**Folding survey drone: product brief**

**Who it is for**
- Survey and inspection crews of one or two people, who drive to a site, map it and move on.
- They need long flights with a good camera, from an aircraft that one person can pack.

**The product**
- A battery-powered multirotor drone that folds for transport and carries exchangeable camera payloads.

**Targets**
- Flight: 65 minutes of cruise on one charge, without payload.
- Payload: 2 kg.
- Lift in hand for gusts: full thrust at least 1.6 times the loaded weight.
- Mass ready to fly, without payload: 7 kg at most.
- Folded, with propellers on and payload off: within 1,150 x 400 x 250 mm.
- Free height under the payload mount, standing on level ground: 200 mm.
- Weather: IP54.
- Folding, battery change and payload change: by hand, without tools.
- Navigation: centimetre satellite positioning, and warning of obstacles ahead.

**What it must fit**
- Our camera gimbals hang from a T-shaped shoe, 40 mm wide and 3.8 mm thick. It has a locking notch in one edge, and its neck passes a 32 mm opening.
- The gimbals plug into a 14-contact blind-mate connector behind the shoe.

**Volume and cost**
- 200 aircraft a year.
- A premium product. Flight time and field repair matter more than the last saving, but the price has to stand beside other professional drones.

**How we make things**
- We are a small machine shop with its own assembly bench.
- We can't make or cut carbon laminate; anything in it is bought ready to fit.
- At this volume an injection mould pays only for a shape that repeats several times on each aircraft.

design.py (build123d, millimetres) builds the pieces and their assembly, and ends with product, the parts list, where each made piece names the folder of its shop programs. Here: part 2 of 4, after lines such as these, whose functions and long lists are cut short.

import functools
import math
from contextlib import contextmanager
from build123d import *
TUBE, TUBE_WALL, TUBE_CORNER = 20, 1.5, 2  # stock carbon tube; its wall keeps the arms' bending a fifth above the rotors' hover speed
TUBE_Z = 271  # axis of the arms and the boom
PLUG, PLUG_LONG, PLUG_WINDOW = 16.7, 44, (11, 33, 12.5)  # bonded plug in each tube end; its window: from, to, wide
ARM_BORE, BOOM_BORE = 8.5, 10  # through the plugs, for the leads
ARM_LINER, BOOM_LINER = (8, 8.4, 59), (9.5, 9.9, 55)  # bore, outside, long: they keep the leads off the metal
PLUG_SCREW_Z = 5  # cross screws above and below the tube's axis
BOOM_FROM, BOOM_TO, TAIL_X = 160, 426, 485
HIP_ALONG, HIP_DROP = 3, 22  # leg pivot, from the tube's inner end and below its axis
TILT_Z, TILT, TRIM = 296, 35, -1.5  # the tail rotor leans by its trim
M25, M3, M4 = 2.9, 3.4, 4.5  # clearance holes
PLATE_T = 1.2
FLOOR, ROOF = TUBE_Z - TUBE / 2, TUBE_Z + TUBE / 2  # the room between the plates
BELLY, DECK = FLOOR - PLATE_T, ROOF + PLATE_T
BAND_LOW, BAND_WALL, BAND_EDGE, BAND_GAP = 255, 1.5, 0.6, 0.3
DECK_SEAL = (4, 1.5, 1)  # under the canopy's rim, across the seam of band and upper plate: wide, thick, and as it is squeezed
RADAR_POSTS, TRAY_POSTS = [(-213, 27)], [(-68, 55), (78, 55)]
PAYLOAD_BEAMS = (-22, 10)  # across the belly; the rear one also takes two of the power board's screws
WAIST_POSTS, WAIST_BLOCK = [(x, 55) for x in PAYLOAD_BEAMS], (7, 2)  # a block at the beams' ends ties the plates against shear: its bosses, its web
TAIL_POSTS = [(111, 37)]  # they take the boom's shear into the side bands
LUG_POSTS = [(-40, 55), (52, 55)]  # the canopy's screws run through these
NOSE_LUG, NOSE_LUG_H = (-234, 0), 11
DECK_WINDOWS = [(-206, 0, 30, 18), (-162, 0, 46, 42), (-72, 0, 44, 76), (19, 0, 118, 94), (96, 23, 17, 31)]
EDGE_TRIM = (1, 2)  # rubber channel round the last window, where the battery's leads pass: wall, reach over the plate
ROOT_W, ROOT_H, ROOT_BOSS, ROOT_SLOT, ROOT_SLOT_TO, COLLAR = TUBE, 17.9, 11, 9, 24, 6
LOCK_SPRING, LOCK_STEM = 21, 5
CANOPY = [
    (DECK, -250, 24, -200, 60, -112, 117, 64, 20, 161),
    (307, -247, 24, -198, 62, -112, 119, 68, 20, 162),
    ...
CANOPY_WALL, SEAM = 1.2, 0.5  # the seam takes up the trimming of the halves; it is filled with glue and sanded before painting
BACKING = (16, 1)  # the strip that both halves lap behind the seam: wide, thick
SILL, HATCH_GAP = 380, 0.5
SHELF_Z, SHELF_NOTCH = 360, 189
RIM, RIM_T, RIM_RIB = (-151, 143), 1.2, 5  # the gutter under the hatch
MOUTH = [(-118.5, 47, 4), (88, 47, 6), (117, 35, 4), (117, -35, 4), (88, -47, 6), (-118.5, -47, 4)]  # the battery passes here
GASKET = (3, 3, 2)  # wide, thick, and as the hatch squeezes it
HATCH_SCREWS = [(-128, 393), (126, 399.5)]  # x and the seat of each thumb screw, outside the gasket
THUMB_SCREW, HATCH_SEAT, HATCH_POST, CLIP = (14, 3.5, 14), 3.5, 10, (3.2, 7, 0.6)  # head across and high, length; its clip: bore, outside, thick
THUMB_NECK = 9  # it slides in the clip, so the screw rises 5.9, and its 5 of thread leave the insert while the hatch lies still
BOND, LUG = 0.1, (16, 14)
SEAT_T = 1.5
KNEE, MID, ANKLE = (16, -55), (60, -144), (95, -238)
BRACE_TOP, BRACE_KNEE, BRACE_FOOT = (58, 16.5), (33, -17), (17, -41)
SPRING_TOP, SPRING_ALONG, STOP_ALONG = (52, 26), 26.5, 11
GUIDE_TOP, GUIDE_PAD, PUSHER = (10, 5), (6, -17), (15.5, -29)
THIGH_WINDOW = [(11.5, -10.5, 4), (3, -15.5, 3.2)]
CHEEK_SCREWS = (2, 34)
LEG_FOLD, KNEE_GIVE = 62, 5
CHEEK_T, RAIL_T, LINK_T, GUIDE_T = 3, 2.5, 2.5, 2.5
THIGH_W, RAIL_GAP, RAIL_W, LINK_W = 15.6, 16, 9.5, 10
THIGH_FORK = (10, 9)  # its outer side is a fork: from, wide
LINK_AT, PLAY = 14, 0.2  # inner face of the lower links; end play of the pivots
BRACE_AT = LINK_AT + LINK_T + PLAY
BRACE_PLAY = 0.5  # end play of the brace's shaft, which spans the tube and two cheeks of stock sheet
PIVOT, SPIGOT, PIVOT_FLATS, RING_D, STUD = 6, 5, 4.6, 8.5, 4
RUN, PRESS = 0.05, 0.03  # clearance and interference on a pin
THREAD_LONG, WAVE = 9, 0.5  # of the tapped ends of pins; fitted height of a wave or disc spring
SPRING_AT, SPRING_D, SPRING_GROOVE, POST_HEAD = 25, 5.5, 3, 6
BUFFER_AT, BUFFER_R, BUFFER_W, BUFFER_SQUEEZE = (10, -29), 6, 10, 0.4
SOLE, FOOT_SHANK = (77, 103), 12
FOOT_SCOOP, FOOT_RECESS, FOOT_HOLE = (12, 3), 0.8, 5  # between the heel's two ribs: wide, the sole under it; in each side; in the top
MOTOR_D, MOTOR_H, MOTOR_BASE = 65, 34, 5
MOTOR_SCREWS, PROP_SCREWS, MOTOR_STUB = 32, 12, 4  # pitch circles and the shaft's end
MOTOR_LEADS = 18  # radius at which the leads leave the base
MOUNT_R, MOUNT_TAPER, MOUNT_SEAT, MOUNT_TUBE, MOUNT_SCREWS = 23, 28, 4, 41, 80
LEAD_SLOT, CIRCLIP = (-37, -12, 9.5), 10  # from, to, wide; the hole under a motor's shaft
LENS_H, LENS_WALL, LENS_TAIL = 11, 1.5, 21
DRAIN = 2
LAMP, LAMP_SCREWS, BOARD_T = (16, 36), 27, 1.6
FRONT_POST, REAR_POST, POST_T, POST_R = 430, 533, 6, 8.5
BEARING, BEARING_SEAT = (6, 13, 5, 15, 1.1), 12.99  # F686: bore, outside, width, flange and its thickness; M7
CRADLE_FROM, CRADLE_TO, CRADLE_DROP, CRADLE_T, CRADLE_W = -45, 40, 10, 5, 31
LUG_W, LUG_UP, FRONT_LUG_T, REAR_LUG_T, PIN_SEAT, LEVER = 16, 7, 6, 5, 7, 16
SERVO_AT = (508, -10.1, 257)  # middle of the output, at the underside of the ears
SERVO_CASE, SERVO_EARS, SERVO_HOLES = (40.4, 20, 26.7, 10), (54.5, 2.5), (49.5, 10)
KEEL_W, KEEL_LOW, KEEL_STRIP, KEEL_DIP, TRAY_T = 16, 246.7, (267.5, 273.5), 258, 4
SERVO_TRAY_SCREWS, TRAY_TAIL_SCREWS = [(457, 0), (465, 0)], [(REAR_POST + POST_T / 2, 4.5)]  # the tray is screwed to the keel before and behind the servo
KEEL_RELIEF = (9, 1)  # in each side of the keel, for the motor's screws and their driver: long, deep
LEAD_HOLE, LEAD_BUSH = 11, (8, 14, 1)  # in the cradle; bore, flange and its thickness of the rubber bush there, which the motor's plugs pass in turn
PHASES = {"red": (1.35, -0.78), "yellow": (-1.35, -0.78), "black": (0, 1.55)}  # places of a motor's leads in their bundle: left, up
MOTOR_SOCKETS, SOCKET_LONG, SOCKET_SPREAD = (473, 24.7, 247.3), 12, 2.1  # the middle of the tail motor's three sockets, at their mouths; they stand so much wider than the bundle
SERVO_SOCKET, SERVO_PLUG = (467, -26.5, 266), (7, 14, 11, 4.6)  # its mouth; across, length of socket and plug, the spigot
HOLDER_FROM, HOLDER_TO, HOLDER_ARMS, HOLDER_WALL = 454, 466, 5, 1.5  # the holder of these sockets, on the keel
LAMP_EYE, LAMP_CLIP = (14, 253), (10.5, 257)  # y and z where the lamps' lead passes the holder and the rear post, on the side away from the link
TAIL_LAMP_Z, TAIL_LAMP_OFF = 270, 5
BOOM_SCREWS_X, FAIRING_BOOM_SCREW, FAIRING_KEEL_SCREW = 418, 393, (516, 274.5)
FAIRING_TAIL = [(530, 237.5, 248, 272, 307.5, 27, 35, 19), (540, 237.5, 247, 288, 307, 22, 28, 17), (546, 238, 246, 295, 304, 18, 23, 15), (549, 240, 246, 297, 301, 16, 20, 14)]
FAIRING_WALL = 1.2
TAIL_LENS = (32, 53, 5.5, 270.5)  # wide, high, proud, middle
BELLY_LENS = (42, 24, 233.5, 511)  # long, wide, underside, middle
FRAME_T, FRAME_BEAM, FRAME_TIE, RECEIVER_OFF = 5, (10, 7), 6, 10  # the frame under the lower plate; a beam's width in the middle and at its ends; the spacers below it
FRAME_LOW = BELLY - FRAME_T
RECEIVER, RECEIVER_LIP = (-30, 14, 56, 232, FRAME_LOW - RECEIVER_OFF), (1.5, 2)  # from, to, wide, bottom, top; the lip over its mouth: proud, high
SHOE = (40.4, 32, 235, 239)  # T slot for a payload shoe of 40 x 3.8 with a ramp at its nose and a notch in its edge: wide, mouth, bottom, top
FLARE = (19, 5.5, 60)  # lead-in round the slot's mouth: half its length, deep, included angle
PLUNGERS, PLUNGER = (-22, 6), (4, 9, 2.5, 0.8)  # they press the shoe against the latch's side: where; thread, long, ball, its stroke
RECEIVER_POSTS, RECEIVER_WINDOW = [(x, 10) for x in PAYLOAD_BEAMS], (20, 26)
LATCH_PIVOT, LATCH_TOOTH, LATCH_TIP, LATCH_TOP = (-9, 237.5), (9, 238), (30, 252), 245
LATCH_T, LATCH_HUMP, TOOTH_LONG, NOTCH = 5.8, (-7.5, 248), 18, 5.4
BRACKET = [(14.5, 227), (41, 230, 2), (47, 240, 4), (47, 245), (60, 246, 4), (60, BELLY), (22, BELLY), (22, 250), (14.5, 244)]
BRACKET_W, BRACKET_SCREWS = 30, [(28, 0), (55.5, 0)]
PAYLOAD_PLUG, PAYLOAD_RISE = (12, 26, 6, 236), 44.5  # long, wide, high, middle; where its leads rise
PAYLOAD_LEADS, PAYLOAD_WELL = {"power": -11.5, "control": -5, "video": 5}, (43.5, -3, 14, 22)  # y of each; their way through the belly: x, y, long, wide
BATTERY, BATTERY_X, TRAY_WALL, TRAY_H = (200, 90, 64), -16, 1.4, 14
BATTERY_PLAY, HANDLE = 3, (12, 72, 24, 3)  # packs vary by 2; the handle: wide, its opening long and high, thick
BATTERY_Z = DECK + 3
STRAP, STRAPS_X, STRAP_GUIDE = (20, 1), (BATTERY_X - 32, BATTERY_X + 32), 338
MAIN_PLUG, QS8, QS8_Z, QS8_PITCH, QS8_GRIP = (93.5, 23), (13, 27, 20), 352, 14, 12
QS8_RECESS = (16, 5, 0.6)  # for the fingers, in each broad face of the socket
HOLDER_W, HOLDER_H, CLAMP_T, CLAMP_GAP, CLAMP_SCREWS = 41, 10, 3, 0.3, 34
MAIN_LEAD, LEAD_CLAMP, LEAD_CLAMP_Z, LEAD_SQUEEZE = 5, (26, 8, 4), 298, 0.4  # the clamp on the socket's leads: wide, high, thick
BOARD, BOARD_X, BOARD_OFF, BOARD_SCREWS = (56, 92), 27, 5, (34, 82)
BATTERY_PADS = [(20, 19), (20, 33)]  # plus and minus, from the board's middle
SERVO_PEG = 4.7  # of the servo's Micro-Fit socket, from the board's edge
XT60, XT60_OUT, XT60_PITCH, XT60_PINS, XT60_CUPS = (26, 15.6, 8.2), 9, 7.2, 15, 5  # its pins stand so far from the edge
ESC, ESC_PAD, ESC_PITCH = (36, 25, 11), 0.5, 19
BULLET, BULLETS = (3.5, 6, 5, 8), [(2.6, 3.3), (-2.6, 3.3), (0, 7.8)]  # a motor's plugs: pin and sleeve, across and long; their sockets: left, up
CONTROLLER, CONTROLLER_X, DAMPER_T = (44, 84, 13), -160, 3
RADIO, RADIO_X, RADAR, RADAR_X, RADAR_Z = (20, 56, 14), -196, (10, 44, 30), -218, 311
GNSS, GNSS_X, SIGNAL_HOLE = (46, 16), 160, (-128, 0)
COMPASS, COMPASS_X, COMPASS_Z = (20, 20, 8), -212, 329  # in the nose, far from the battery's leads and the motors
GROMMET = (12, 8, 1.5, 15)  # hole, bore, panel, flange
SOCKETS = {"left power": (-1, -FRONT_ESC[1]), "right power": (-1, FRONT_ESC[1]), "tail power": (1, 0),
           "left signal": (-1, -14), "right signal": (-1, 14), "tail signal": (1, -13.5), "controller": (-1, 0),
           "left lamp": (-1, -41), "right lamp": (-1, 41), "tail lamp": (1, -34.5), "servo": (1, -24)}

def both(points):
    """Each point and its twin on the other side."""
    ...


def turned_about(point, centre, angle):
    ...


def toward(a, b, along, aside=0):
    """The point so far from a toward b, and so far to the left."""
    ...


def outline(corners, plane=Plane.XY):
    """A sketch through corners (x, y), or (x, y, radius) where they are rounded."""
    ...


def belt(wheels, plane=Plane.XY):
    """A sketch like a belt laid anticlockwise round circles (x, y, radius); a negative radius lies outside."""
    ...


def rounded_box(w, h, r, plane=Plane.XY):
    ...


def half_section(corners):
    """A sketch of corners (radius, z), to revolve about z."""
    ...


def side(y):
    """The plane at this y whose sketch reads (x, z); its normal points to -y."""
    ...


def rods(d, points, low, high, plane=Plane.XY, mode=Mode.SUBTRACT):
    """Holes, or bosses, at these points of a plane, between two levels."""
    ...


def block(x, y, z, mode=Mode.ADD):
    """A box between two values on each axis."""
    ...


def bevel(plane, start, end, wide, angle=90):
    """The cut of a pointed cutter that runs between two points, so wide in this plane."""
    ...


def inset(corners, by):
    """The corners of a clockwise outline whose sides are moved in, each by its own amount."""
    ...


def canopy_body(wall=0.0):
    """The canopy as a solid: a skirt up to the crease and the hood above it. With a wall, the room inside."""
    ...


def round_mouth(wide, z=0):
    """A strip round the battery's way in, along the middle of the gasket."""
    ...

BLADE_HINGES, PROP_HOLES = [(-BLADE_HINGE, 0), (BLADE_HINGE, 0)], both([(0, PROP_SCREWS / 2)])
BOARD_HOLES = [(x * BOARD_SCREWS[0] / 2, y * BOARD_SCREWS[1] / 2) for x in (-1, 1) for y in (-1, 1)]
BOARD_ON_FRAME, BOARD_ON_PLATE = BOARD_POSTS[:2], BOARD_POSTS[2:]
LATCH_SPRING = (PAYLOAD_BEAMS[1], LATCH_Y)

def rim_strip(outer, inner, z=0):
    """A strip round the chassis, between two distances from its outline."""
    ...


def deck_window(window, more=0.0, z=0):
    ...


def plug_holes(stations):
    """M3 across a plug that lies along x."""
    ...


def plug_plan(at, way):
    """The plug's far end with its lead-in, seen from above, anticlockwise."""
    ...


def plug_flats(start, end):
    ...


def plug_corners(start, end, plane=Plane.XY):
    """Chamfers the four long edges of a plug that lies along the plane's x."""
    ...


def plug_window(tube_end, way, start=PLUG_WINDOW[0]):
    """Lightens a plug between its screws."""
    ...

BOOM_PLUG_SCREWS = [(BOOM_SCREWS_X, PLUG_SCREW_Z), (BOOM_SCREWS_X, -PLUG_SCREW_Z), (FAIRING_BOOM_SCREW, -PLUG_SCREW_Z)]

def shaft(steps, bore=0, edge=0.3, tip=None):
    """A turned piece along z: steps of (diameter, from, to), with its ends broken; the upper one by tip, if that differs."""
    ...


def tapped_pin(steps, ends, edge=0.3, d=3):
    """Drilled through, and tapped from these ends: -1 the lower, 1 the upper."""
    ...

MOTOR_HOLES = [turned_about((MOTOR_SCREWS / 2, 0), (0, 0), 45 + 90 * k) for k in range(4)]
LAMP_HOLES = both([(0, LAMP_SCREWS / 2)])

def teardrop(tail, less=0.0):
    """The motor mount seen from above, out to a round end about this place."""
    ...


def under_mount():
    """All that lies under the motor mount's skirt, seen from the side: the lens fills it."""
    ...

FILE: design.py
def make_motor_mount():
    end, collar, (slot_from, slot_to, slot) = -MOUNT_TUBE - PLUG_LONG, -MOUNT_TUBE + COLLAR, LEAD_SLOT
    with BuildPart() as mount:
        with BuildSketch() as shape:
            add(outline([(0, -PLUG / 2), (0, PLUG / 2), *plug_plan(end, -1)]))
            add(teardrop(MOUNT_TUBE - 5))
            fillet([v for v in shape.vertices() if -MOUNT_TUBE < v.X < -MOUNT_R], 8)
        extrude(amount=TUBE / 2, both=True)
        block((collar, 40), (-40, 40), (MOUNT_SEAT, TUBE), Mode.SUBTRACT)
        plug_flats(end, -MOUNT_TUBE)
        plug_window(-MOUNT_TUBE, -1, 4)
        plug_corners(end, -MOUNT_TUBE)
        extrude(under_mount(), 40, both=True, mode=Mode.SUBTRACT)
        extrude(teardrop(LENS_TAIL - 6, LENS_WALL + 0.5), TUBE, dir=(0, 0, -1), mode=Mode.SUBTRACT)  # room for the lamp
        with BuildSketch(Plane(((slot_from + slot_to) / 2, 0, -ARM_BORE / 2 - 0.5))):
            SlotOverall(slot_to - slot_from, slot)
        extrude(amount=TUBE, mode=Mode.SUBTRACT)
        rods(ARM_BORE, [(0, 0)], end, slot_from + slot / 2, Plane.YZ)
        rods(M3, MOTOR_HOLES, 0, MOUNT_SEAT)
        rods(2.5, LAMP_HOLES, 0, MOUNT_SEAT)
        rods(CIRCLIP, [(0, 0)], 0, MOUNT_SEAT)
        plug_holes([-MOUNT_SCREWS])
    return mount.part


def make_front_lens():
    with BuildPart() as lens:
        extrude(teardrop(LENS_TAIL), LENS_H, dir=(0, 0, -1))
        fillet(lens.edges().group_by(Axis.Z)[0], 2)
        extrude(teardrop(LENS_TAIL - 4, LENS_WALL), LENS_H - LENS_WALL, dir=(0, 0, -1), mode=Mode.SUBTRACT)
        extrude(under_mount(), 40, both=True, mode=Mode.INTERSECT)
        rods(7.5, LAMP_HOLES, 1 - LENS_H, -BOARD_T - 3, mode=Mode.ADD)
        rods(5.5, LAMP_HOLES, 1 - LENS_H, -BOARD_T, mode=Mode.ADD)
        rods(M25, LAMP_HOLES, -LENS_H, 0)
        rods(5.2, LAMP_HOLES, -LENS_H, MOUNT_SEAT - 0.5 - 12)
        rods(DRAIN, [(s * LAMP_SCREWS / 2, 0) for s in (-1, 1)], -LENS_H, 0)  # rain that follows the motor's leads leaves here
    return lens.part


def make_lamp_board():
    with BuildPart() as board:
        extrude(rounded_box(*LAMP, 4), BOARD_T)
        rods(2.7, LAMP_HOLES, 0, BOARD_T)
    return board.part


TAIL_LAMP_X = REAR_POST + POST_T + TAIL_LAMP_OFF
TAIL_LAMP_HOLES = [(0, TAIL_LAMP_Z + s * LAMP_SCREWS / 2) for s in (-1, 1)]
TAIL_LENS_SEAT = REAR_POST + 1 + 16


def make_tail_lens():
    wide, high, proud, z = TAIL_LENS
    end = FAIRING_TAIL[-1][0]
    at = lambda x: Plane.YZ.offset(x).shift_origin((x, 0, z))
    with BuildPart() as lens:
        loft([rounded_box(wide - 2 * less, high - 2 * less, 8 - less / 2, at(end + out)) for out, less in ((0, 0), (proud - 1.5, 2.5), (proud, 6))], ruled=True)
        loft([rounded_box(wide - 2 * less, high - 2 * less, 8 - less / 2, at(end + out)) for out, less in ((0, 2), (proud - LENS_WALL, 6))], ruled=True, mode=Mode.SUBTRACT)
        rods(5.5, TAIL_LAMP_HOLES, TAIL_LAMP_X + BOARD_T, end + proud - 1, Plane.YZ, Mode.ADD)
        rods(7.5, TAIL_LAMP_HOLES, end, end + proud - 1.4, Plane.YZ, Mode.ADD)
        rods(M25, TAIL_LAMP_HOLES, TAIL_LAMP_X, end + proud, Plane.YZ)
        rods(5.2, TAIL_LAMP_HOLES, TAIL_LENS_SEAT, end + proud, Plane.YZ)
    return lens.part


BELLY_LAMP_Z, BELLY_LENS_SEAT = KEEL_LOW - TRAY_T, KEEL_LOW - 12
BELLY_LAMP_HOLES = [(BELLY_LENS[3] + s * LAMP_SCREWS / 2, 0) for s in (-1, 1)]


def make_belly_lens():
    """A shallow cup that looks down through the fairing's floor."""
    long, wide, low, x = BELLY_LENS
    at, high = Plane((x, 0, low)), FAIRING_TAIL[0][1] + FAIRING_WALL - low
    with BuildPart() as lens:
        extrude(rounded_box(long, wide, 5, at), high)
        fillet(lens.edges().group_by(Axis.Z)[0], 1.5)
        extrude(rounded_box(long - 2 * LENS_WALL, wide - 2 * LENS_WALL, 5 - LENS_WALL, at.offset(LENS_WALL)), high, mode=Mode.SUBTRACT)
        rods(7.5, BELLY_LAMP_HOLES, low + 1, BELLY_LENS_SEAT + 3, mode=Mode.ADD)
        rods(5.5, BELLY_LAMP_HOLES, low + 1, BELLY_LAMP_Z - BOARD_T, mode=Mode.ADD)
        rods(M25, BELLY_LAMP_HOLES, low, BELLY_LAMP_Z)
        rods(5.2, BELLY_LAMP_HOLES, low, BELLY_LENS_SEAT)
        rods(DRAIN, [(x, 0)], low, low + LENS_WALL)
    return lens.part


# ---------------------------------------------------------------- tail tilt, under the fairing

KEEL_FROM = BOOM_TO - PLUG_LONG + 4


def make_keel():
    """Plug, front post, a strip over the servo, and rear post, in one piece."""
    start, (under, over), top = KEEL_FROM, KEEL_STRIP, TILT_Z + POST_R
    x, z = FAIRING_KEEL_SCREW
    low, high, front, rear = TUBE_Z - PLUG / 2, TUBE_Z + PLUG / 2, FRONT_POST + POST_T, REAR_POST + POST_T
    with BuildPart() as keel:
        extrude(outline([(start + 0.8, high), (start, high - 0.5), (start, low + 0.5), (start + 0.8, low), (FRONT_POST, low, 6), (450, KEEL_LOW, 6), (478, KEEL_LOW, 2), (478, under, 3.5),
                         (REAR_POST, under, 3.5), (REAR_POST, KEEL_LOW), (rear, KEEL_LOW), (rear, top, 1), (REAR_POST, top, 1), (REAR_POST, over, 3.5),
                         (x + 6, over, 3.5), (x + 3, z + 3.2, 2), (x - 3, z + 3.2, 2), (x - 6, over, 3.5), (476, over, 3), (470, low + 2, 4),
                         (470, KEEL_DIP, 3.5), (450, KEEL_DIP, 6), (445, low, 3), (front, low, 3.5), (front, top, 1), (FRONT_POST, top, 1), (FRONT_POST, high, 3.5)], side(0)), TUBE / 2, both=True)
        for s in (-1, 1):
            block((start, BOOM_TO), (s * PLUG / 2, s * TUBE), (250, 290), Mode.SUBTRACT)
            block((front + 4, rear), (s * KEEL_W / 2, s * TUBE), (240, 310), Mode.SUBTRACT)
            for at in {round(TAIL_X + along, 1) for along, _ in MOTOR_HOLES}:
                block((at - KEEL_RELIEF[0] / 2, at + KEEL_RELIEF[0] / 2), (s * (KEEL_W / 2 - KEEL_RELIEF[1]), s * TUBE), (240, 310), Mode.SUBTRACT)
        extrude(rounded_box(16, PLUG_WINDOW[2], 3.5, side(0).shift_origin(((FAIRING_BOOM_SCREW + BOOM_SCREWS_X) / 2, 0, TUBE_Z))), TUBE, both=True, mode=Mode.SUBTRACT)
        plug_corners(start, BOOM_TO, Plane.XZ.shift_origin((0, 0, TUBE_Z)))
        rods(BOOM_BORE, [(0, TUBE_Z)], start, front + 4, Plane.YZ)
        rods(BEARING_SEAT, [(0, TILT_Z)], FRONT_POST, rear, Plane.YZ)
        rods(2.5, TAIL_LAMP_HOLES, REAR_POST - 1, rear, Plane.YZ)
        rods(3, [(x, TUBE_Z + z) for x, z in BOOM_PLUG_SCREWS] + [FAIRING_KEEL_SCREW], -TUBE, TUBE, side(0))
        rods(3, SERVO_TRAY_SCREWS, KEEL_LOW, KEEL_DIP)
        rods(3, both(TRAY_TAIL_SCREWS), KEEL_LOW, KEEL_LOW + THREAD_LONG)
        rods(2.5, both(TRAY_TAIL_SCREWS), KEEL_LOW, KEEL_LOW + THREAD_LONG + 2)
    return keel.part


def make_cradle():
    """From the tilt axis, where it crosses the motor's. The rear lug carries the lever."""
    seat, bottom, w, lug = -CRADLE_DROP, -CRADLE_DROP - CRADLE_T, CRADLE_W / 2, LUG_W / 2
    front, rear = CRADLE_FROM + FRONT_LUG_T, CRADLE_TO - REAR_LUG_T
    with BuildPart() as cradle:
        extrude(outline([(CRADLE_FROM, lug, 1), (CRADLE_FROM, -lug, 1), (-30, -lug, 6), (-16, -w, 6), (16, -w, 6), (27, -lug, 3.5), (rear, -lug, 3.5), (rear, -LEVER - 5, 1), (CRADLE_TO, -LEVER - 5, 1),
                         (CRADLE_TO, lug, 1), (27, lug, 6), (16, w, 6), (-16, w, 6), (-30, lug, 6)], Plane.XY.offset(bottom)), LUG_UP - bottom, dir=(0, 0, 1))
        block((front, rear), (-30, 30), (seat + 3, LUG_UP), Mode.SUBTRACT)
        block((front + 5, rear), (-30, 30), (seat, LUG_UP), Mode.SUBTRACT)
        block((rear - 6, CRADLE_TO), (-lug - 3.5, -30), (bottom, -5), Mode.SUBTRACT)
        rods(PIN_SEAT, [(0, 0)], CRADLE_FROM, CRADLE_TO, Plane.YZ)
        rods(3, [(-LEVER, 0)], rear, CRADLE_TO, Plane.YZ)
        rods(M3, MOTOR_HOLES, bottom, seat)
        rods(CIRCLIP, [(0, 0)], bottom, seat)
        rods(LEAD_HOLE, [(-MOTOR_LEADS - 2, 0)], bottom, seat)
    return cradle.part


FRONT_PIN_GAP = TAIL_X + CRADLE_FROM - (FRONT_POST + BEARING[2] - BEARING[4])
REAR_PIN_GAP = REAR_POST + POST_T - BEARING[2] + BEARING[4] - (TAIL_X + CRADLE_TO)


def tilt_pin(gap, lug):
    """Pressed into the cradle's lug; a screw holds the bearing's inner ring against its collar."""
    bore, _, wide = BEARING[:3]
    return tapped_pin([(PIN_SEAT + PRESS, 0.2 - lug, 0), (8.4, 0, gap), (bore, gap, gap + wide - 0.1)], (1,))


def make_front_tilt_pin():
    return tilt_pin(FRONT_PIN_GAP, FRONT_LUG_T)


def make_rear_tilt_pin():
    return tilt_pin(REAR_PIN_GAP, REAR_LUG_T)


LINK_LONG, TILT_EYE = math.hypot(SERVO_AT[1], TILT_Z - SERVO_AT[2]), PIVOT  # the hard anodising of the eyes takes up half the sleeves' clearance


def make_tilt_link():
    with BuildPart() as link:
        with BuildSketch():
            add(belt([(0, 0, 4.8), (10, -9, -6), (LINK_LONG - 10, -9, -6), (LINK_LONG, 0, 4.8), (LINK_LONG - 10, 9, -6), (10, 9, -6)]))
        extrude(amount=LINK_T)
        rods(TILT_EYE, [(0, 0), (LINK_LONG, 0)], 0, LINK_T)
    return link.part


def in_bundle(place, spread):
    """y and z of a lead that runs aft into the tail motor's sockets."""
    return MOTOR_SOCKETS[1] + spread * place[1], MOTOR_SOCKETS[2] - spread * place[0]


SOCKET_PLACES = [in_bundle(place, SOCKET_SPREAD) for place in PHASES.values()]


def make_plug_holder():
    """It straddles the keel. The sockets of the boom's loom are bonded in it, so motor and servo unplug behind the seal."""
    (mouth, *cluster), (_, *servo), neck = MOTOR_SOCKETS, SERVO_SOCKET, KEEL_W / 2
    bullet, plug, root = BULLET[2] + 2 * BOND, SERVO_PLUG[0] + 2 * BOND, KEEL_DIP + HOLDER_WALL - 4
    with BuildPart() as holder:
        block((HOLDER_FROM, HOLDER_TO), (-neck - HOLDER_WALL, neck + HOLDER_WALL), (KEEL_DIP - 6, KEEL_DIP + HOLDER_WALL))
        for arm in ([(neck, root, 4), (*cluster, 5)], [(-neck, root, 3.5), (*servo, 3.5)]):
            extrude(belt(arm, Plane.YZ.offset(HOLDER_TO)), HOLDER_ARMS, dir=(-1, 0, 0))
        rods(bullet + 2, SOCKET_PLACES, HOLDER_TO - 2, mouth - 1, Plane.YZ, Mode.ADD)
        rods(plug + 2, [servo], HOLDER_TO - HOLDER_ARMS - 1, HOLDER_TO, Plane.YZ, Mode.ADD)
        block((HOLDER_FROM, HOLDER_TO), (-neck - BOND, neck + BOND), (KEEL_LOW, KEEL_DIP), Mode.SUBTRACT)
        for d, places in ((bullet, [cluster, *SOCKET_PLACES]), (plug, [servo]), (2.4, [LAMP_EYE])):
            rods(d, places, HOLDER_FROM, mouth, Plane.YZ)
        rods(M3, SERVO_TRAY_SCREWS[:1], KEEL_DIP, KEEL_DIP + HOLDER_WALL)
    return holder.part


SERVO_EAR_HOLES = [(y * SERVO_HOLES[0] / 2, SERVO_AT[2] + z * SERVO_HOLES[1] / 2) for y in (-1, 1) for z in (-1, 1)]


def make_servo_tray():
    """With the keel it closes a frame round the servo."""
    x, w, case, neck, low = SERVO_AT[0], SERVO_HOLES[0] / 2 + 3.25, SERVO_CASE[0] / 2 + 0.4, KEEL_W / 2, KEEL_LOW - TRAY_T
    half = [(451, neck, 4), (476, neck, 10), (x - 12, w, 4), (x, w), (x + 10, 13, 6), (REAR_POST, neck + 1, 6), (REAR_POST + POST_T, neck + 1, 1)]
    with BuildPart() as tray:
        extrude(outline(half + [(a, -b, *r) for a, b, *r in half[::-1]], Plane.XY.offset(low)), TRAY_T, dir=(0, 0, 1))
        for s in (-1, 1):
            block((x - 6, x), (s * case, s * w), (KEEL_LOW, SERVO_AT[2] + 9))
        rods(3, SERVO_EAR_HOLES, x - 6, x, Plane.YZ)
        rods(M3, SERVO_TRAY_SCREWS + both(TRAY_TAIL_SCREWS), low, KEEL_LOW)
        rods(2.5, BELLY_LAMP_HOLES, low, KEEL_LOW)
    return tray.part


# ---------------------------------------------------------------- legs: x outward, y up, z across

SPRING_FOOT = toward(BRACE_TOP, BRACE_KNEE, SPRING_ALONG)
STOP_PIN = toward(BRACE_KNEE, BRACE_FOOT, STOP_ALONG, (LINK_W + STUD) / 2)
SOLE_Y = HIP_DROP - TUBE_Z


def make_cheek():
    top = HIP_DROP + TUBE / 2
    with BuildPart() as cheek:
        extrude(outline([(-2, top, 1), (-2, 9, 3), (-6.5, 4, 4), (-6.5, -6.5, 6), (6, -6.5, 6), (15, 2, 3), (15, 9.5, 2), (37, 9.5, 2), (39, 11, 2), (70, 11, 2.5), (56, top, 4)]), CHEEK_T)
        rods(M3, [(x, HIP_DROP + s * PLUG_SCREW_Z) for x in CHEEK_SCREWS for s in (-1, 1)], 0, CHEEK_T)
        for d, at in ((SPIGOT, (0, 0)), (PIVOT, BRACE_TOP), (STUD, SPRING_TOP), (3, GUIDE_TOP)):
            rods(d, [at], 0, CHEEK_T)
    return cheek.part


def make_thigh():
    """Its outer edge lies flat on the tube when the leg is folded."""
    stop = lambda along, r: (*turned_about((along, HIP_DROP - TUBE / 2 - r), (0, 0), -LEG_FOLD), r)
    with BuildPart() as thigh:
        extrude(belt([(0, 0, 6.4), (6, -21, 12), (*KNEE, 7), (19, -41, 7), stop(29, 6), stop(4, 4)]), THIGH_W / 2, both=True)
        rods(PIVOT, [(0, 0), KNEE, BRACE_FOOT], -THIGH_W, THIGH_W)
        with BuildSketch():
            SlotCenterPoint((BUFFER_AT[0] + 2.5, BUFFER_AT[1]), BUFFER_AT, 2 * BUFFER_R)
            add(belt(THIGH_WINDOW))
        extrude(amount=THIGH_W, both=True, mode=Mode.SUBTRACT)
        block((THIGH_FORK[0], 30), (-70, 10), (-THIGH_FORK[1] / 2, THIGH_FORK[1] / 2), Mode.SUBTRACT)
    return thigh.part


def make_buffer():
    with BuildPart() as buffer:
        with BuildSketch():
            with Locations((BUFFER_AT[0] + 2.5, BUFFER_AT[1])):
                SlotCenterToCenter(5, 2 * BUFFER_R)
            with Locations((PUSHER[0] - PIVOT / 2 + BUFFER_SQUEEZE, PUSHER[1])):
                Rectangle(20, 20, align=(Align.MIN, Align.CENTER), mode=Mode.SUBTRACT)
        extrude(amount=BUFFER_W)
    return buffer.part


def rail_outline(more=0.0):
    r = RAIL_W / 2
    return belt([(*ANKLE, r + more), (*toward(ANKLE, MID, 210), r + more), (*PUSHER, 4.5 + more), (13, -42, 5 + more), (*KNEE, 7.5 + more), (*toward(ANKLE, MID, 173, r + 24.1), more - 24)])


def make_rail():
    """The slot round the brace's spacer ends the knee's travel both ways."""
    pressed = turned_about(BRACE_FOOT, KNEE, -KNEE_GIVE)
    with BuildPart() as rail:
        with BuildSketch():
            add(rail_outline())
            SlotCenterPoint((Vector(*BRACE_FOOT) + Vector(*pressed)) / 2, toward(BRACE_FOOT, pressed, PLAY), RING_D + 2 * PLAY, mode=Mode.SUBTRACT)
        extrude(amount=RAIL_T)
        rods(M3, [PUSHER, MID, ANKLE], 0, RAIL_T)
        rods(SPIGOT, [KNEE], 0, RAIL_T)
    return rail.part


def make_foot():
    (heel, toe), (scoop, sole), cheek = SOLE, FOOT_SCOOP, RAIL_GAP / 2 + RAIL_T
    shin = [toward(ANKLE, MID, FOOT_SHANK, s * RAIL_W / 2) for s in (-1, 1)]
    recess = [(heel + 1.5, SOLE_Y + 1.5, 0.8), (ANKLE[0] - 4, SOLE_Y + 1.5, 0.8), (ANKLE[0] - 8, ANKLE[1] - 1, 0.8), (heel + 1.5, SOLE_Y + 5.5, 0.8)]
    with BuildPart() as foot:
        extrude(outline([(heel, SOLE_Y, 1), (toe + 0.5, SOLE_Y, 1), (100.5, ANKLE[1]), (88.5, ANKLE[1] + 2), (heel, SOLE_Y + 6.5, 1.5)]), cheek, both=True)
        extrude(outline([(heel - 1, SOLE_Y + sole), (*toward(ANKLE, MID, -6.5, RAIL_W / 2), 4), shin[1], (heel - 1, shin[1][1])]), scoop / 2, both=True, mode=Mode.SUBTRACT)
        for s in (-1, 1):
            extrude(Plane.XY.offset(s * (RAIL_GAP / 2 - BOND)) * rail_outline(0.2), 5, dir=(0, 0, s), mode=Mode.SUBTRACT)
            extrude(outline(recess, Plane.XY.offset(s * cheek)), FOOT_RECESS, dir=(0, 0, -s), mode=Mode.SUBTRACT)
        extrude(outline([(*shin[0], 1), (*shin[1], 1), toward(ANKLE, MID, -2, RAIL_W / 2), toward(ANKLE, MID, -2, -RAIL_W / 2)]), RAIL_GAP / 2 - BOND, both=True)
        rods(PIVOT + 0.2, [ANKLE], -TUBE, TUBE)
        rods(FOOT_HOLE, [(0, 0)], 0, FOOT_SHANK, Plane((*ANKLE, 0), z_dir=Vector(*MID) - Vector(*ANKLE)))
    return foot.part


def keyed_eye(at, thick):
    with BuildPart() as eye:
        rods(PIVOT + 0.1, [at], 0, thick, mode=Mode.ADD)
        block((at[0] - 4, at[0] + 4), (at[1] - PIVOT_FLATS / 2 - 0.05, at[1] + PIVOT_FLATS / 2 + 0.05), (0, thick), Mode.INTERSECT)
    return eye.part


def make_brace():
    with BuildPart() as brace:
        extrude(belt([(*BRACE_TOP, 5), (*BRACE_KNEE, 5), (*STOP_PIN, 4), (*toward(BRACE_KNEE, BRACE_TOP, 3, -16.5), -12)]), LINK_T)
        add(keyed_eye(BRACE_TOP, LINK_T), mode=Mode.SUBTRACT)
        rods(SPIGOT, [BRACE_KNEE], 0, LINK_T)
        rods(STUD, [STOP_PIN, SPRING_FOOT], 0, LINK_T)
    return brace.part


def make_brace_link():
    with BuildPart() as link:
        extrude(belt([(*BRACE_KNEE, LINK_W / 2), (*BRACE_FOOT, LINK_W / 2)]), LINK_T)
        add(keyed_eye(BRACE_FOOT, LINK_T), mode=Mode.SUBTRACT)
        rods(PIVOT, [BRACE_KNEE], 0, LINK_T)
    return link.part


def make_leg_guide():
    """It carries a nylon pad that steadies the thigh sideways while the leg is down."""
    with BuildPart() as guide:
        extrude(belt([(*GUIDE_TOP, 3.6), (*GUIDE_PAD, 6.5)]), GUIDE_T)
        rods(M3, [GUIDE_TOP, GUIDE_PAD], 0, GUIDE_T)
    return guide.part


def pivot_pin(between, plate):
    """It spaces two plates, and a screw in each end draws them against its shoulders."""
    half, end = between / 2, between / 2 + plate - 0.1
    return tapped_pin([(SPIGOT - RUN, -end, -half), (PIVOT - RUN, -half, half), (SPIGOT - RUN, half, end)], (-1, 1), 0.2)


def make_hip_pin():
    return pivot_pin(TUBE, CHEEK_T)


def make_knee_pin():
    return pivot_pin(RAIL_GAP, RAIL_T)


def keyed_shaft(shoulder):
    """Its flats turn the plates on both sides of the leg as one."""
    end = shoulder + LINK_T - 0.1
    with BuildPart() as piece:
        add(tapped_pin([(PIVOT - RUN, -end, end)], (-1, 1), 0.2))
        for s in (-1, 1):
            for y in (-1, 1):
                block((-4, 4), (y * PIVOT_FLATS / 2, y * 4), (s * shoulder, s * end), Mode.SUBTRACT)
    return piece.part


def make_brace_shaft():
    return keyed_shaft(BRACE_AT)


def make_link_shaft():
    return keyed_shaft(LINK_AT)


def ring(long, play=PLAY):
    return shaft([(RING_D, 0, long - play / 2)], PIVOT + 0.1, 0.2)


def make_hip_ring():
    return ring((TUBE - THIGH_W) / 2 - WAVE + PLAY / 2)


def make_brace_ring():
    return ring(BRACE_AT - TUBE / 2 - CHEEK_T, BRACE_PLAY)


def make_link_ring():
    return ring(LINK_AT - THIGH_W / 2)


SLEEVE_LONG = LINK_T + 2 * PLAY


def make_link_sleeve():
    """A link turns on it; a screw draws its shoulder, at z = 0, against the next plate."""
    return shaft([(RING_D, -SLEEVE_LONG - 1, -SLEEVE_LONG), (PIVOT - RUN, -SLEEVE_LONG, 0), (SPIGOT - RUN, 0, LINK_T - 0.1)], 3, 0.2)


def make_tilt_sleeve():
    """The tilt link turns on it; a screw through it clamps it to the horn or the lever."""
    return shaft([(PIVOT - RUN, 0, SLEEVE_LONG), (RING_D, SLEEVE_LONG, SLEEVE_LONG + 1)], 3.2, 0.2)


def make_cross_pin():
    return shaft([(PIVOT, -RAIL_GAP / 2, RAIL_GAP / 2)], 3)


def make_spool():
    end = RAIL_GAP / 2
    with BuildPart() as spool:
        revolve(half_section([(1.5, -end), (4, -end), (4, 1.2 - end), (2.6, 3.6 - end, 3), (2.6, end - 3.6, 3), (4, end - 1.2), (4, end), (1.5, end)]), Axis.Z)
    return spool.part


def make_knee_washer():
    return shaft([(14, 0, 1)], 3.2, 0.2)


def make_stop_pin():
    return shaft([(STUD + PRESS, LINK_AT - BRACE_AT - LINK_T + PLAY, 0), (6, 0, 1.4)])


def brace_knee(fold):
    """Where the brace's knee and foot lie when the leg is folded so far."""
    foot = turned_about(BRACE_FOOT, (0, 0), fold)
    upper, lower, span = math.dist(BRACE_TOP, BRACE_KNEE), math.dist(BRACE_KNEE, BRACE_FOOT), math.dist(BRACE_TOP, foot)
    along = (upper**2 - lower**2 + span**2) / (2 * span)
    return toward(BRACE_TOP, foot, along, math.sqrt(upper**2 - along**2)), foot


def make_fold_stop():
    """Pressed into the brace that has no spring; the link meets its head when the leg is folded."""
    knee, foot = (Vector(*p) for p in brace_knee(LEG_FOLD))
    reach = (Vector(*toward(BRACE_TOP, knee, SPRING_ALONG)) - knee).cross((foot - knee).normalized()).length
    return shaft([(round(2 * reach - LINK_W, 1), -LINK_T, 0), (STUD + PRESS, 0, LINK_T - 0.1)])


def spring_post(foot, plate):
    """Pressed into a plate whose face lies at foot; the spring's hook lies in its groove."""
    groove = SPRING_AT - foot
    return shaft([(STUD + PRESS, 0.1 - plate, 0), (POST_HEAD, 0, groove - 1), (SPRING_GROOVE, groove - 1, groove + 1), (POST_HEAD, groove + 1, groove + 2.2)])


def make_long_spring_post():
    return spring_post(TUBE / 2 + CHEEK_T, CHEEK_T)


def make_short_spring_post():
    return spring_post(BRACE_AT + LINK_T, LINK_T)


def make_brace_knob():
    with BuildPart() as knob:
        revolve(half_section([(M3 / 2, 0), (5, 0), (5, 1.5), (4.2, 3.5, 3), (4.2, 6, 3), (6.5, 9), (6.5, 12, 1), (3.25, 12), (3.25, 6.5), (M3 / 2, 6.5)]), Axis.Z)
    return knob.part


def coil(outer, wire, long):
    with BuildPart() as spring:
        with BuildSketch():
            Circle(outer / 2)
            Circle(outer / 2 - wire, mode=Mode.SUBTRACT)
        extrude(amount=long)
    return spring.part


BRACE_SPRING = (SPRING_D, 0.9, math.dist(SPRING_TOP, SPRING_FOOT) + SPRING_GROOVE)  # outside, wire, fitted length inside the hooks
LOCK_COIL = (7.6, 0.7, LOCK_SPRING)
LATCH_COIL = (5.5, 0.6, FRAME_LOW - LATCH_TOP)


def make_brace_spring():
    """A hook at each end goes round its post's groove."""
    return coil(*BRACE_SPRING)


def make_lock_spring():
    return coil(*LOCK_COIL)


def make_latch_spring():
    return coil(*LATCH_COIL)

# ---------------------------------------------------------------- payload mount


def make_payload_frame():
    """Bonded and screwed under the lower plate, its two beams carry the payload out to the waist blocks."""
    middle, end = (wide / 2 for wide in FRAME_BEAM)
    with BuildPart() as frame:
        with BuildSketch() as shape:
            for (x, far), (_, near) in zip(WAIST_POSTS, RECEIVER_POSTS):
                add(belt([(x, -far, end), (x, -near, middle), (x, near, middle), (x, far, end), (x, near, middle), (x, -near, middle)]))
            with Locations((PAYLOAD_BEAMS[0], 0)):
                Rectangle(PAYLOAD_BEAMS[1] - PAYLOAD_BEAMS[0], FRAME_TIE, align=(Align.MIN, Align.CENTER))
            fillet([v for v in shape.vertices() if abs(abs(v.Y) - FRAME_TIE / 2) < 0.01], 3)
        extrude(amount=FRAME_T)
        rods(M3, both(WAIST_POSTS) + BOARD_ON_FRAME, 0, FRAME_T)
        rods(3, both(RECEIVER_POSTS) + [LATCH_SPRING], 0, FRAME_T)
    return frame.part


def make_receiver():
    start, end, wide, bottom, top = RECEIVER
    slot, mouth, low, high = SHOE
    with BuildPart() as receiver:
        extrude(rounded_box(end - start, wide, 3, Plane(((start + end) / 2, 0, bottom))), top - bottom)
        extrude(rounded_box(end - start, wide, 3, Plane(((start + end) / 2 - RECEIVER_LIP[0], 0, top))), -RECEIVER_LIP[1])
        block((start, end), (-mouth / 2, mouth / 2), (bottom, high), Mode.SUBTRACT)
        block((start, end), (-slot / 2, slot / 2), (low, high), Mode.SUBTRACT)
        with BuildSketch(Plane.XY.offset(top)):  # the latch's tooth rests on the floor of this notch
            SlotCenterPoint((LATCH_TOOTH[0] - 0.2, -wide / 2), (LATCH_TOOTH[0] - 0.2, -mouth / 2 - 1.6), NOTCH)
        extrude(amount=LATCH_TOOTH[1] - STUD / 2 - top, mode=Mode.SUBTRACT)
        extrude(rounded_box(*RECEIVER_WINDOW, 4, Plane((sum(PAYLOAD_BEAMS) / 2, 0, high))), top - high, mode=Mode.SUBTRACT)
        rods(M3, both(RECEIVER_POSTS), high, top)
        rods(6, both(RECEIVER_POSTS), high, high + 2)
        rods(3, [LATCH_PIVOT], slot / 2, wide / 2, side(0))
        rods(PLUNGER[0], [(x, (low + high) / 2) for x in PLUNGERS], -wide / 2, -slot / 2, side(0))
        reach, deep, angle = FLARE
        bevel(Plane((start, 0, (low + high) / 2), x_dir=(0, 1, 0), z_dir=(-1, 0, 0)), (-reach, 0), (reach, 0), 2 * deep * math.tan(math.radians(angle / 2)), angle)
    return receiver.part


def make_latch():
    """Flat, as seen from the side. Pushing its end up lifts the tooth out of the shoe's notch; a pull on the shoe points at the pivot, and can't."""
    (x, z), (tip_x, tip_z) = LATCH_PIVOT, LATCH_TIP
    with BuildPart() as latch:
        extrude(outline([(x - 5, z - 5.5, 4), (tip_x, z - 2.5, 3), (tip_x, tip_z), (tip_x - 8, tip_z, 2), (tip_x - 11, LATCH_TOP, 3.5),
                         (LATCH_HUMP[0] + 5, LATCH_TOP, 4), (*LATCH_HUMP, 2), (x - 5, LATCH_TOP - 1, 4)]), LATCH_T)
        rods(4.1, [LATCH_PIVOT], 0, LATCH_T)
        rods(STUD - 0.02, [LATCH_TOOTH], 0, LATCH_T)
        rods(5, [(1, z + 1), (18, z + 2)], 0, LATCH_T)
    return latch.part


def make_payload_bracket():
    """It is bedded in sealant round the well, whose collar lines the plate's window."""
    long, wide, high, z = PAYLOAD_PLUG
    face, (x, y, well_long, well_wide) = BRACKET[0][0], PAYLOAD_WELL
    with BuildPart() as bracket:
        extrude(outline(BRACKET, side(0)), BRACKET_W / 2, both=True)
        extrude(outline([(30, 240, 1), (41.5, 240, 1), (41.5, 245, 1), (30, 250, 1)], side(0)), BRACKET_W, both=True, mode=Mode.SUBTRACT)
        block((face, face + long), (-wide / 2 - BOND, wide / 2 + BOND), (z - high / 2 - BOND, z + high / 2 + BOND), Mode.SUBTRACT)
        extrude(rounded_box(well_long + 1.6, well_wide + 1.6, 2.8, Plane((x, y, BELLY))), PLATE_T)
        extrude(rounded_box(well_long, well_wide, 2, Plane((x, y, FLOOR))), -11, mode=Mode.SUBTRACT)
        for aside in PAYLOAD_LEADS.values():  # a way for each of the connector's leads
            with BuildLine() as way:
                FilletPolyline((face + 1, aside, z - 1), (PAYLOAD_RISE, aside, z - 1), (PAYLOAD_RISE, aside, FLOOR), radius=9)
            with BuildSketch(Plane.YZ.offset(face + 1)):
                with Locations((aside, z - 1)):
                    Circle(1.6)
            sweep(path=way.line, mode=Mode.SUBTRACT)
        rods(4, BRACKET_SCREWS, BELLY - 7.5, BELLY)
    return bracket.part


# ---------------------------------------------------------------- inside the canopy


def fitted(piece):
    """Cut to lie a glue line inside the canopy."""
    with BuildPart() as cut:
        add(piece)
        add(canopy_body(CANOPY_WALL + BOND), mode=Mode.INTERSECT)
    return cut.part


def make_canopy_lug():
    """From its screw; the sloping back is bonded to the canopy's skirt."""
    (long, high), (skirt, crease) = LUG, CANOPY[:2]
    back = skirt[7] - CANOPY_WALL - BOND - LUG_POSTS[0][1]
    lean = (crease[7] - skirt[7]) / (crease[0] - skirt[0])
    foot, over = skirt[7] - DECK_SEAL[0] - BAND_GAP - LUG_POSTS[0][1], DECK_SEAL[1] + BAND_GAP
    with BuildPart() as lug:
        extrude(outline([(-4.5, 0), (foot, 0), (foot, over), (back + lean * over, over), (back + lean * high, high), (back - 1, high), (-4.5, 9, 2)], Plane.YZ), long / 2, both=True)
        rods(4, [(0, 0)], 0, 8.5)
    return lug.part


def backing(start, end, low):
    """A strip behind the canopy's seam, between two stations and above a level. It lines the halves up, and each is bonded on it."""
    wide, thick = BACKING
    with BuildPart() as strip:
        block((start, end), (-wide / 2, wide / 2), (low, CANOPY[-1][0] - 1))
        add(canopy_body(CANOPY_WALL + BOND + thick), mode=Mode.SUBTRACT)
    return fitted(strip.part)


def make_nose_strip():
    """From the nose lug up to the hatch's rim."""
    return backing(CANOPY[0][1], RIM[0] - BOND, DECK + NOSE_LUG_H + BOND)


def make_tail_strip():
    """From the deck's seal round the beak to the hatch's rim."""
    return backing(RIM[1] + BOND, 210, DECK + DECK_SEAL[1] + BAND_GAP)


def make_nose_lug():
    with BuildPart() as lug:
        block((CANOPY[0][1], NOSE_LUG[0] + 5), (-12, 12), (DECK, DECK + NOSE_LUG_H))
        rods(4, [NOSE_LUG], DECK, DECK + 8.5)
        extrude(rim_strip(-3, DECK_SEAL[0] + BAND_GAP, DECK), DECK_SEAL[1] + BAND_GAP, dir=(0, 0, 1), mode=Mode.SUBTRACT)
    return fitted(lug.part)


def make_hatch_rim():
    """It splices the canopy's halves, carries the gasket and the posts for the hatch's screws, and leads rain from the hatch's seams out over the sill."""
    with BuildPart() as gutter:
        block(RIM, (-90, 90), (SILL - RIM_T, SILL))
        for x in (RIM[0], RIM[1] - RIM_T):
            block((x, x + RIM_T), (-90, 90), (SILL, SILL + 30))
    with BuildPart() as rim:
        add(fitted(gutter.part))
        extrude(outline(inset(MOUTH, -RIM_T), Plane.XY.offset(SILL)), RIM_RIB, dir=(0, 0, -1))  # a rib under the gasket
        extrude(outline(MOUTH, Plane.XY.offset(SILL)), RIM_RIB, dir=(0, 0, -1), mode=Mode.SUBTRACT)
        for (x, z), end in zip(HATCH_SCREWS, (RIM[0] + RIM_T / 2, RIM[1] - RIM_T / 2)):
            sunk = z - THUMB_NECK  # the insert lies at the floor of a well, which drains into the gutter
            rods(HATCH_POST, [(x, 0)], min(SILL, sunk - 10), z - HATCH_SEAT, mode=Mode.ADD)
            block((x, end), (-1, 1), (SILL, SILL + 7))
            rods(6, [(x, 0)], sunk, z - HATCH_SEAT)
            rods(5, [(x, 0)], sunk - 8.5, sunk)
            rods(DRAIN, [(x, sunk + 0.6)], -HATCH_POST, HATCH_POST, side(0))
    return rim.part


def make_gasket():
    with BuildPart() as gasket:
        extrude(round_mouth(GASKET[0]), GASKET[1], dir=(0, 0, 1))
    return gasket.part


def make_shelf():
    notch = BACKING[0] / 2 + BAND_GAP  # for the tail strip
    with BuildPart() as shelf:
        block((GNSS_X - GNSS[0] / 2, 210), (-90, 90), (SHELF_Z, SHELF_Z + SEAT_T))
        block((SHELF_NOTCH, 210), (-notch, notch), (SHELF_Z, SHELF_Z + SEAT_T), Mode.SUBTRACT)
        rods(8, [(GNSS_X - 8, 0)], SHELF_Z, SHELF_Z + SEAT_T)
    return fitted(shelf.part)


CLAMP_X = MAIN_PLUG[0] + QS8[0] / 2
CLAMP_HOLES = [(MAIN_PLUG[1] + s * CLAMP_SCREWS / 2, QS8_Z + HOLDER_H / 2) for s in (-1, 1)]
MAIN_LEADS = [MAIN_PLUG[1] + s * QS8_PITCH / 2 for s in (-1, 1)]  # y of plus and minus
TRAY_SIDE = (BATTERY[1] + BATTERY_PLAY) / 2 + TRAY_WALL


def make_battery_tray():
    """Guides hold the open straps' ends up under the mouth, and a tower brings the main socket up to it."""
    long, wide = BATTERY[0] + BATTERY_PLAY, BATTERY[1] + BATTERY_PLAY
    at, (plug_x, plug_y), (deep, broad, _) = Plane((BATTERY_X, 0, DECK)), MAIN_PLUG, QS8
    across = lambda size: (plug_y - size / 2, plug_y + size / 2)
    front, back, (post_x, post_y), way = BATTERY_X + long / 2, CLAMP_X - CLAMP_GAP, TAIL_POSTS[0], STRAP[0] / 2 + 1
    with BuildPart() as tray:
        extrude(rounded_box(long + 2 * TRAY_WALL, 2 * TRAY_SIDE, 3, at), TRAY_H)
        extrude(rounded_box(long, wide, 1.4, at.offset(BATTERY_Z - DECK)), TRAY_H, mode=Mode.SUBTRACT)
        chamfer(tray.faces().sort_by(Axis.Z)[-1].inner_wires()[0].edges(), 0.6)
        for x, span in ((-72, 48), (0, 34), (72, 48)):
            extrude(rounded_box(span, wide - 12, 8, Plane((BATTERY_X + x, 0, DECK))), TRAY_H, mode=Mode.SUBTRACT)
        for x in STRAPS_X:
            for s in (-1, 1):
                block((x - way - 1.2, x + way + 1.2), (s * wide / 2, s * (TRAY_SIDE + 2.4)), (DECK, STRAP_GUIDE))
                block((x - way, x + way), (s * TRAY_SIDE, s * (TRAY_SIDE + 1.4)), (DECK, STRAP_GUIDE), Mode.SUBTRACT)
                block((x - way, x + way), (s * TRAY_SIDE, s * (TRAY_SIDE + 3)), (DECK, STRAP_GUIDE - 6), Mode.SUBTRACT)
                block((x - way + 4, x + way - 4), (s * wide / 2, s * TRAY_SIDE), (DECK + TRAY_H, STRAP_GUIDE - 8), Mode.SUBTRACT)
            block((x - way, x + way), (-TRAY_SIDE, TRAY_SIDE), (DECK, BATTERY_Z - TRAY_WALL), Mode.SUBTRACT)
        for x, y in both(TRAY_POSTS):
            block((x - 5, x + 5), (math.copysign(wide / 2 + 0.5, y), y), (DECK, DECK + 2.5))
        block((front, back), across(HOLDER_W), (QS8_Z - 2, QS8_Z + HOLDER_H))
        block((front, front + TRAY_WALL), across(HOLDER_W), (DECK, QS8_Z))
        for y in across(HOLDER_W - TRAY_WALL):
            extrude(outline([(front, DECK), (post_x - 3, DECK), (back, QS8_Z), (front, QS8_Z)], side(y)), TRAY_WALL / 2, both=True)
        block((post_x - 6, post_x - 2), across(HOLDER_W), (DECK, DECK + 2.5))
        rods(10, both(TRAY_POSTS) + TAIL_POSTS, DECK, DECK + 2.5, mode=Mode.ADD)
        rods(M3, both(TRAY_POSTS) + TAIL_POSTS, DECK, DECK + 2.5)
        block((plug_x - deep / 2, CLAMP_X), across(broad + 0.6), (QS8_Z, QS8_Z + HOLDER_H), Mode.SUBTRACT)
        block((plug_x - 4, CLAMP_X), across(broad - 4), (QS8_Z - 2, QS8_Z), Mode.SUBTRACT)
        rods(4, CLAMP_HOLES, CLAMP_X - 8, CLAMP_X, Plane.YZ)
        block((front, plug_x), across(LEAD_CLAMP[0]), (LEAD_CLAMP_Z - LEAD_CLAMP[1] / 2, LEAD_CLAMP_Z + LEAD_CLAMP[1] / 2))  # the seat of the leads' clamp
        rods(MAIN_LEAD - LEAD_SQUEEZE, [(plug_x, y) for y in MAIN_LEADS], LEAD_CLAMP_Z - LEAD_CLAMP[1], LEAD_CLAMP_Z + LEAD_CLAMP[1])
        rods(4, [(plug_y, LEAD_CLAMP_Z)], plug_x - 6, plug_x, Plane.YZ)
        extrude(deck_window(DECK_WINDOWS[-1], EDGE_TRIM[1] + BAND_GAP, DECK), EDGE_TRIM[0] + BAND_GAP, mode=Mode.SUBTRACT)
    return tray.part


def make_lead_clamp():
    """Screwed home, it squeezes the insulation of both battery leads and holds them clear of the upper plate."""
    wide, high, thick = LEAD_CLAMP
    with BuildPart() as clamp:
        extrude(rounded_box(wide, high, 2), thick)
        rods(MAIN_LEAD - LEAD_SQUEEZE, [(s * QS8_PITCH / 2, 0) for s in (-1, 1)], -high, high, side(0))
        rods(M3, [(0, 0)], 0, thick)
    return clamp.part


def make_socket_clamp():
    """Its two screws squeeze the main socket against the tray, and its pad lies in the socket's recess."""
    wide, high, deep = QS8_RECESS
    with BuildPart() as clamp:
        extrude(rounded_box(HOLDER_W, HOLDER_H, 2), CLAMP_T)
        extrude(rounded_box(wide - 1, high - 0.4, 1), -deep)
        rods(M3, [(s * CLAMP_SCREWS / 2, 0) for s in (-1, 1)], 0, CLAMP_T)
    return clamp.part


RADAR_HOLES = both([(RADAR_Z, 16)])


def make_radar_bracket():
    x, y = RADAR_POSTS[0]
    with BuildPart() as bracket:
        extrude(rounded_box(10, 2 * y + 10, 3, Plane((x, 0, DECK))), 2.5)
        block((RADAR_X, RADAR_X + 2.5), (-RADAR[1] / 2, RADAR[1] / 2), (DECK, RADAR_Z + 6))
        extrude(outline([(RADAR_X + 2, DECK + 1), (x + 5, DECK + 1), (RADAR_X + 2, RADAR_Z - 8)], side(0)), 1, both=True)
        block((RADAR_X, RADAR_X + 2.5), (-COMPASS[1] / 2, 3), (RADAR_Z, COMPASS_Z - 1))  # a mast and seat for the compass
        extrude(rounded_box(*COMPASS[:2], 2, Plane((COMPASS_X, 0, COMPASS_Z))), -2)
        rods(M3, both(RADAR_POSTS), DECK, DECK + 2.5)
        rods(M3, [(y, z) for z, y in RADAR_HOLES], RADAR_X, RADAR_X + 2.5, Plane.YZ)
    return bracket.part


def make_power_board():
    with BuildPart() as board:
        extrude(rounded_box(*BOARD, 2), BOARD_T)
        rods(3.2, BOARD_HOLES, 0, BOARD_T)
        rods(4.4, BATTERY_PADS, 0, BOARD_T)
        rods(3, [(BOARD[0] / 2 - SERVO_PEG, SOCKETS["servo"][1])], 0, BOARD_T)
        for end, y in [place for name, place in SOCKETS.items() if name.endswith("power")]:
            rods(2.7, [(end * (BOARD[0] / 2 - XT60_PINS), y + s * XT60_PITCH / 2) for s in (-1, 1)], 0, BOARD_T)
    return board.part


def pad(long, wide, thick):
    with BuildPart() as piece:
        extrude(rounded_box(long, wide, 2), thick)
    return piece.part


def make_damper():
    return pad(14, 14, DAMPER_T)


def make_thermal_pad():
    return pad(*ESC[:2], ESC_PAD)


# ---------------------------------------------------------------- bought parts


def socket(key, top, deep):
    with BuildSketch(Plane.XY.offset(top)) as hexagon:
        RegularPolygon(key / 2, 6, major_radius=False)
    extrude(hexagon.sketch, -deep, mode=Mode.SUBTRACT)


def button_screw(d, long):
    """ISO 7380."""
    head, high, key = {2.5: (4.7, 1.4, 1.5), 3: (5.7, 1.65, 2), 4: (7.6, 2.2, 2.5)}[d]
    with BuildPart() as screw:
        with BuildSketch(Plane.XZ):
            with BuildLine():
                Polyline((head / 2, 0.2 * high), (head / 2, 0), (d / 2, 0), (d / 2, 0.12 * d - long), (0.38 * d, -long), (0, -long), (0, high), (0.24 * head, high))
                RadiusArc((0.24 * head, high), (head / 2, 0.2 * high), 0.6 * head)
            make_face()
        revolve(axis=Axis.Z)
        socket(key, high, 0.6 * high)
    return screw.part


def cap_screw(steps, key):
    with BuildPart() as screw:
        add(shaft(steps))
        socket(key, steps[-1][2], key * 0.7)
    return screw.part


def sleeve(bore, outside, low, high):
    with BuildPart() as piece:
        rods(outside, [(0, 0)], low, high, mode=Mode.ADD)
        rods(bore, [(0, 0)], low, high)
    return piece.part


def make_liner(bore, outside, long):
    return sleeve(bore, outside, 0, long)


def make_nut():
    with BuildPart() as nut:
        with BuildSketch():
            RegularPolygon(2.75, 6, major_radius=False)
            Circle(1.5, mode=Mode.SUBTRACT)
        extrude(amount=2.4)
    return nut.part


def make_lock_nut():
    with BuildPart() as nut:
        add(make_nut())
        revolve(half_section([(1.5, 2.4), (2.6, 2.4), (2.6, 3.6), (2.2, 4), (1.5, 4)]), Axis.Z)
    return nut.part


def make_grommet():
    hole, bore, panel, flange = GROMMET
    return shaft([(flange, -panel - 2, -panel), (hole, -panel, 0), (flange, 0, 2)], bore, 0.8)


def make_edge_trim():
    """A length of channel, laid round the window with its ends butted."""
    window, (wall, reach) = DECK_WINDOWS[-1], EDGE_TRIM
    with BuildPart() as trim:
        extrude(deck_window(window, reach, -wall), PLATE_T + 2 * wall)
        extrude(deck_window(window, reach + wall), PLATE_T, mode=Mode.SUBTRACT)
        extrude(deck_window(window), PLATE_T)
        extrude(deck_window(window, -wall, -wall), PLATE_T + 2 * wall, mode=Mode.SUBTRACT)
    return trim.part


def make_lead_clip():
    """Its foot lies on z = 0, and the lead runs along x."""
    d, high = TAIL_THIN["tail lamp"][0], LAMP_CLIP[0] - KEEL_W / 2
    with BuildPart() as clip:
        block((-4, 4), (-POST_T / 2, POST_T / 2), (0, 1))
        extrude(belt([(0, high - 0.5, d / 2 + 0.8), (0, high, d / 2 + 0.8)], Plane.YZ), 2, both=True)
        rods(d, [(0, high)], -4, 4, Plane.YZ)
        block((-4, 4), (-0.5, 0.5), (high, 2 * high), Mode.SUBTRACT)
    return clip.part


def make_socket(across, long, pin):
    """A round socket with its mouth on z = 0."""
    with BuildPart() as piece:
        add(shaft([(across, -long, 0)]))
        rods(pin, [(0, 0)], -BULLET[1], 0)
    return piece.part


def make_plug(across, long, pin):
    return shaft([(pin, -BULLET[1], 0), (across, 0, long)])


def make_lead_bush():
    bore, flange, thick = LEAD_BUSH
    return shaft([(flange, -thick, 0), (LEAD_HOLE, 0, CRADLE_T - 0.5)], bore)


def make_potting():
    """Poured round the boom's loom once that is drawn in, it grips the leads where they leave the keel and keeps rain out of the boom."""
    with BuildPart() as plug:
        rods(BOOM_LINER[0], [(0, 0)], -POST_T, 0, Plane.YZ, Mode.ADD)
        for d, at in [*[(2.6, place) for place in PHASES.values()], *TAIL_THIN.values()]:
            rods(d, [at], -POST_T, 0, Plane.YZ)
    return plug.part


def make_thumb_screw():
    """Its bail lies folded round the head."""
    head, high, long = THUMB_SCREW
    with BuildPart() as screw:
        add(shaft([(4, -long, -THUMB_NECK), (CLIP[0], -THUMB_NECK, -2), (4, -2, 0), (head, 0, high)]))
        add(sleeve(head - 4.6, head - 4, high - 2, high), mode=Mode.SUBTRACT)
    return screw.part


def make_clip():
    groove, outside, thick = CLIP
    with BuildPart() as clip:
        add(sleeve(groove, outside, 0, thick))
        block((0, outside), (-1.35, 1.35), (0, thick), Mode.SUBTRACT)
    return clip.part


def make_plunger():
    d, long, ball, stroke = PLUNGER
    with BuildPart() as plunger:
        add(shaft([(d, 0, long)]))
        with Locations((0, 0, ball / 2 - stroke)):
            Sphere(ball / 2)
        socket(2, long, 2)
    return plunger.part


def make_motor_base():
    with BuildPart() as base:
        revolve(half_section([(3.1, 0), (MOUNT_R, 0), (MOTOR_D / 2 - 0.5, MOTOR_BASE - 1.2), (MOTOR_D / 2 - 0.5, MOTOR_BASE - 0.4), (20, MOTOR_BASE - 0.4), (20, 7), (10, 7), (10, 27), (3.1, 27)]), Axis.Z)
        with PolarLocations(MOUNT_R + 3, 6, start_angle=30):  # cooling slots
            Box(4, 13, 2 * MOTOR_BASE - 3, mode=Mode.SUBTRACT)
        rods(3, MOTOR_HOLES, 0, 6.5)
        block((-MOUNT_R - 4, 4 - MOTOR_LEADS), (-3.5, 3.5), (0, MOTOR_BASE - 1.2), Mode.SUBTRACT)  # the leads leave here
    return base.part


def make_motor_windings():
    with BuildPart() as stator:
        add(sleeve(20, 34, 14, 21))
        with Locations((0, 0, 17.5)):
            with PolarLocations(22.6, 24):
                Box(11.6, 4.2, 13)
            with PolarLocations(29, 24):
                Box(1.4, 6.2, 7)
    return stator.part


def make_motor_bell():
    r, top = MOTOR_D / 2, MOTOR_H
    with BuildPart() as bell:
        revolve(half_section([(0, 0.5), (3, 0.5), (3, 27.5), (11, 27.5), (11, top - 3), (r - 2.2, top - 3), (r - 2.2, MOTOR_BASE), (r, MOTOR_BASE), (r, MOTOR_BASE + 2.6), (r - 0.3, MOTOR_BASE + 2.8), (r, MOTOR_BASE + 3),
                              (r, top - 6), (r - 0.3, top - 5.8), (r, top - 5.6), (r, top, 2), (MOTOR_STUB / 2, top), (MOTOR_STUB / 2, top + 4), (0, top + 4)]), Axis.Z)
        for k in range(6):  # fan slots, which break through the lid's edge
            with BuildSketch(Plane.YZ.rotated((0, 0, 15 + 60 * k)).offset(r - 6)):
                with Locations((0, top - 2)):
                    SlotOverall(20, 6)
            extrude(amount=8, mode=Mode.SUBTRACT)
        rods(3, PROP_HOLES, top - 6.2, top)
    return bell.part


def make_bearing_outer():
    bore, outside, wide, flange, thick = BEARING
    return shaft([(outside, thick - wide, 0), (flange, 0, thick)], 8.8, 0.2)
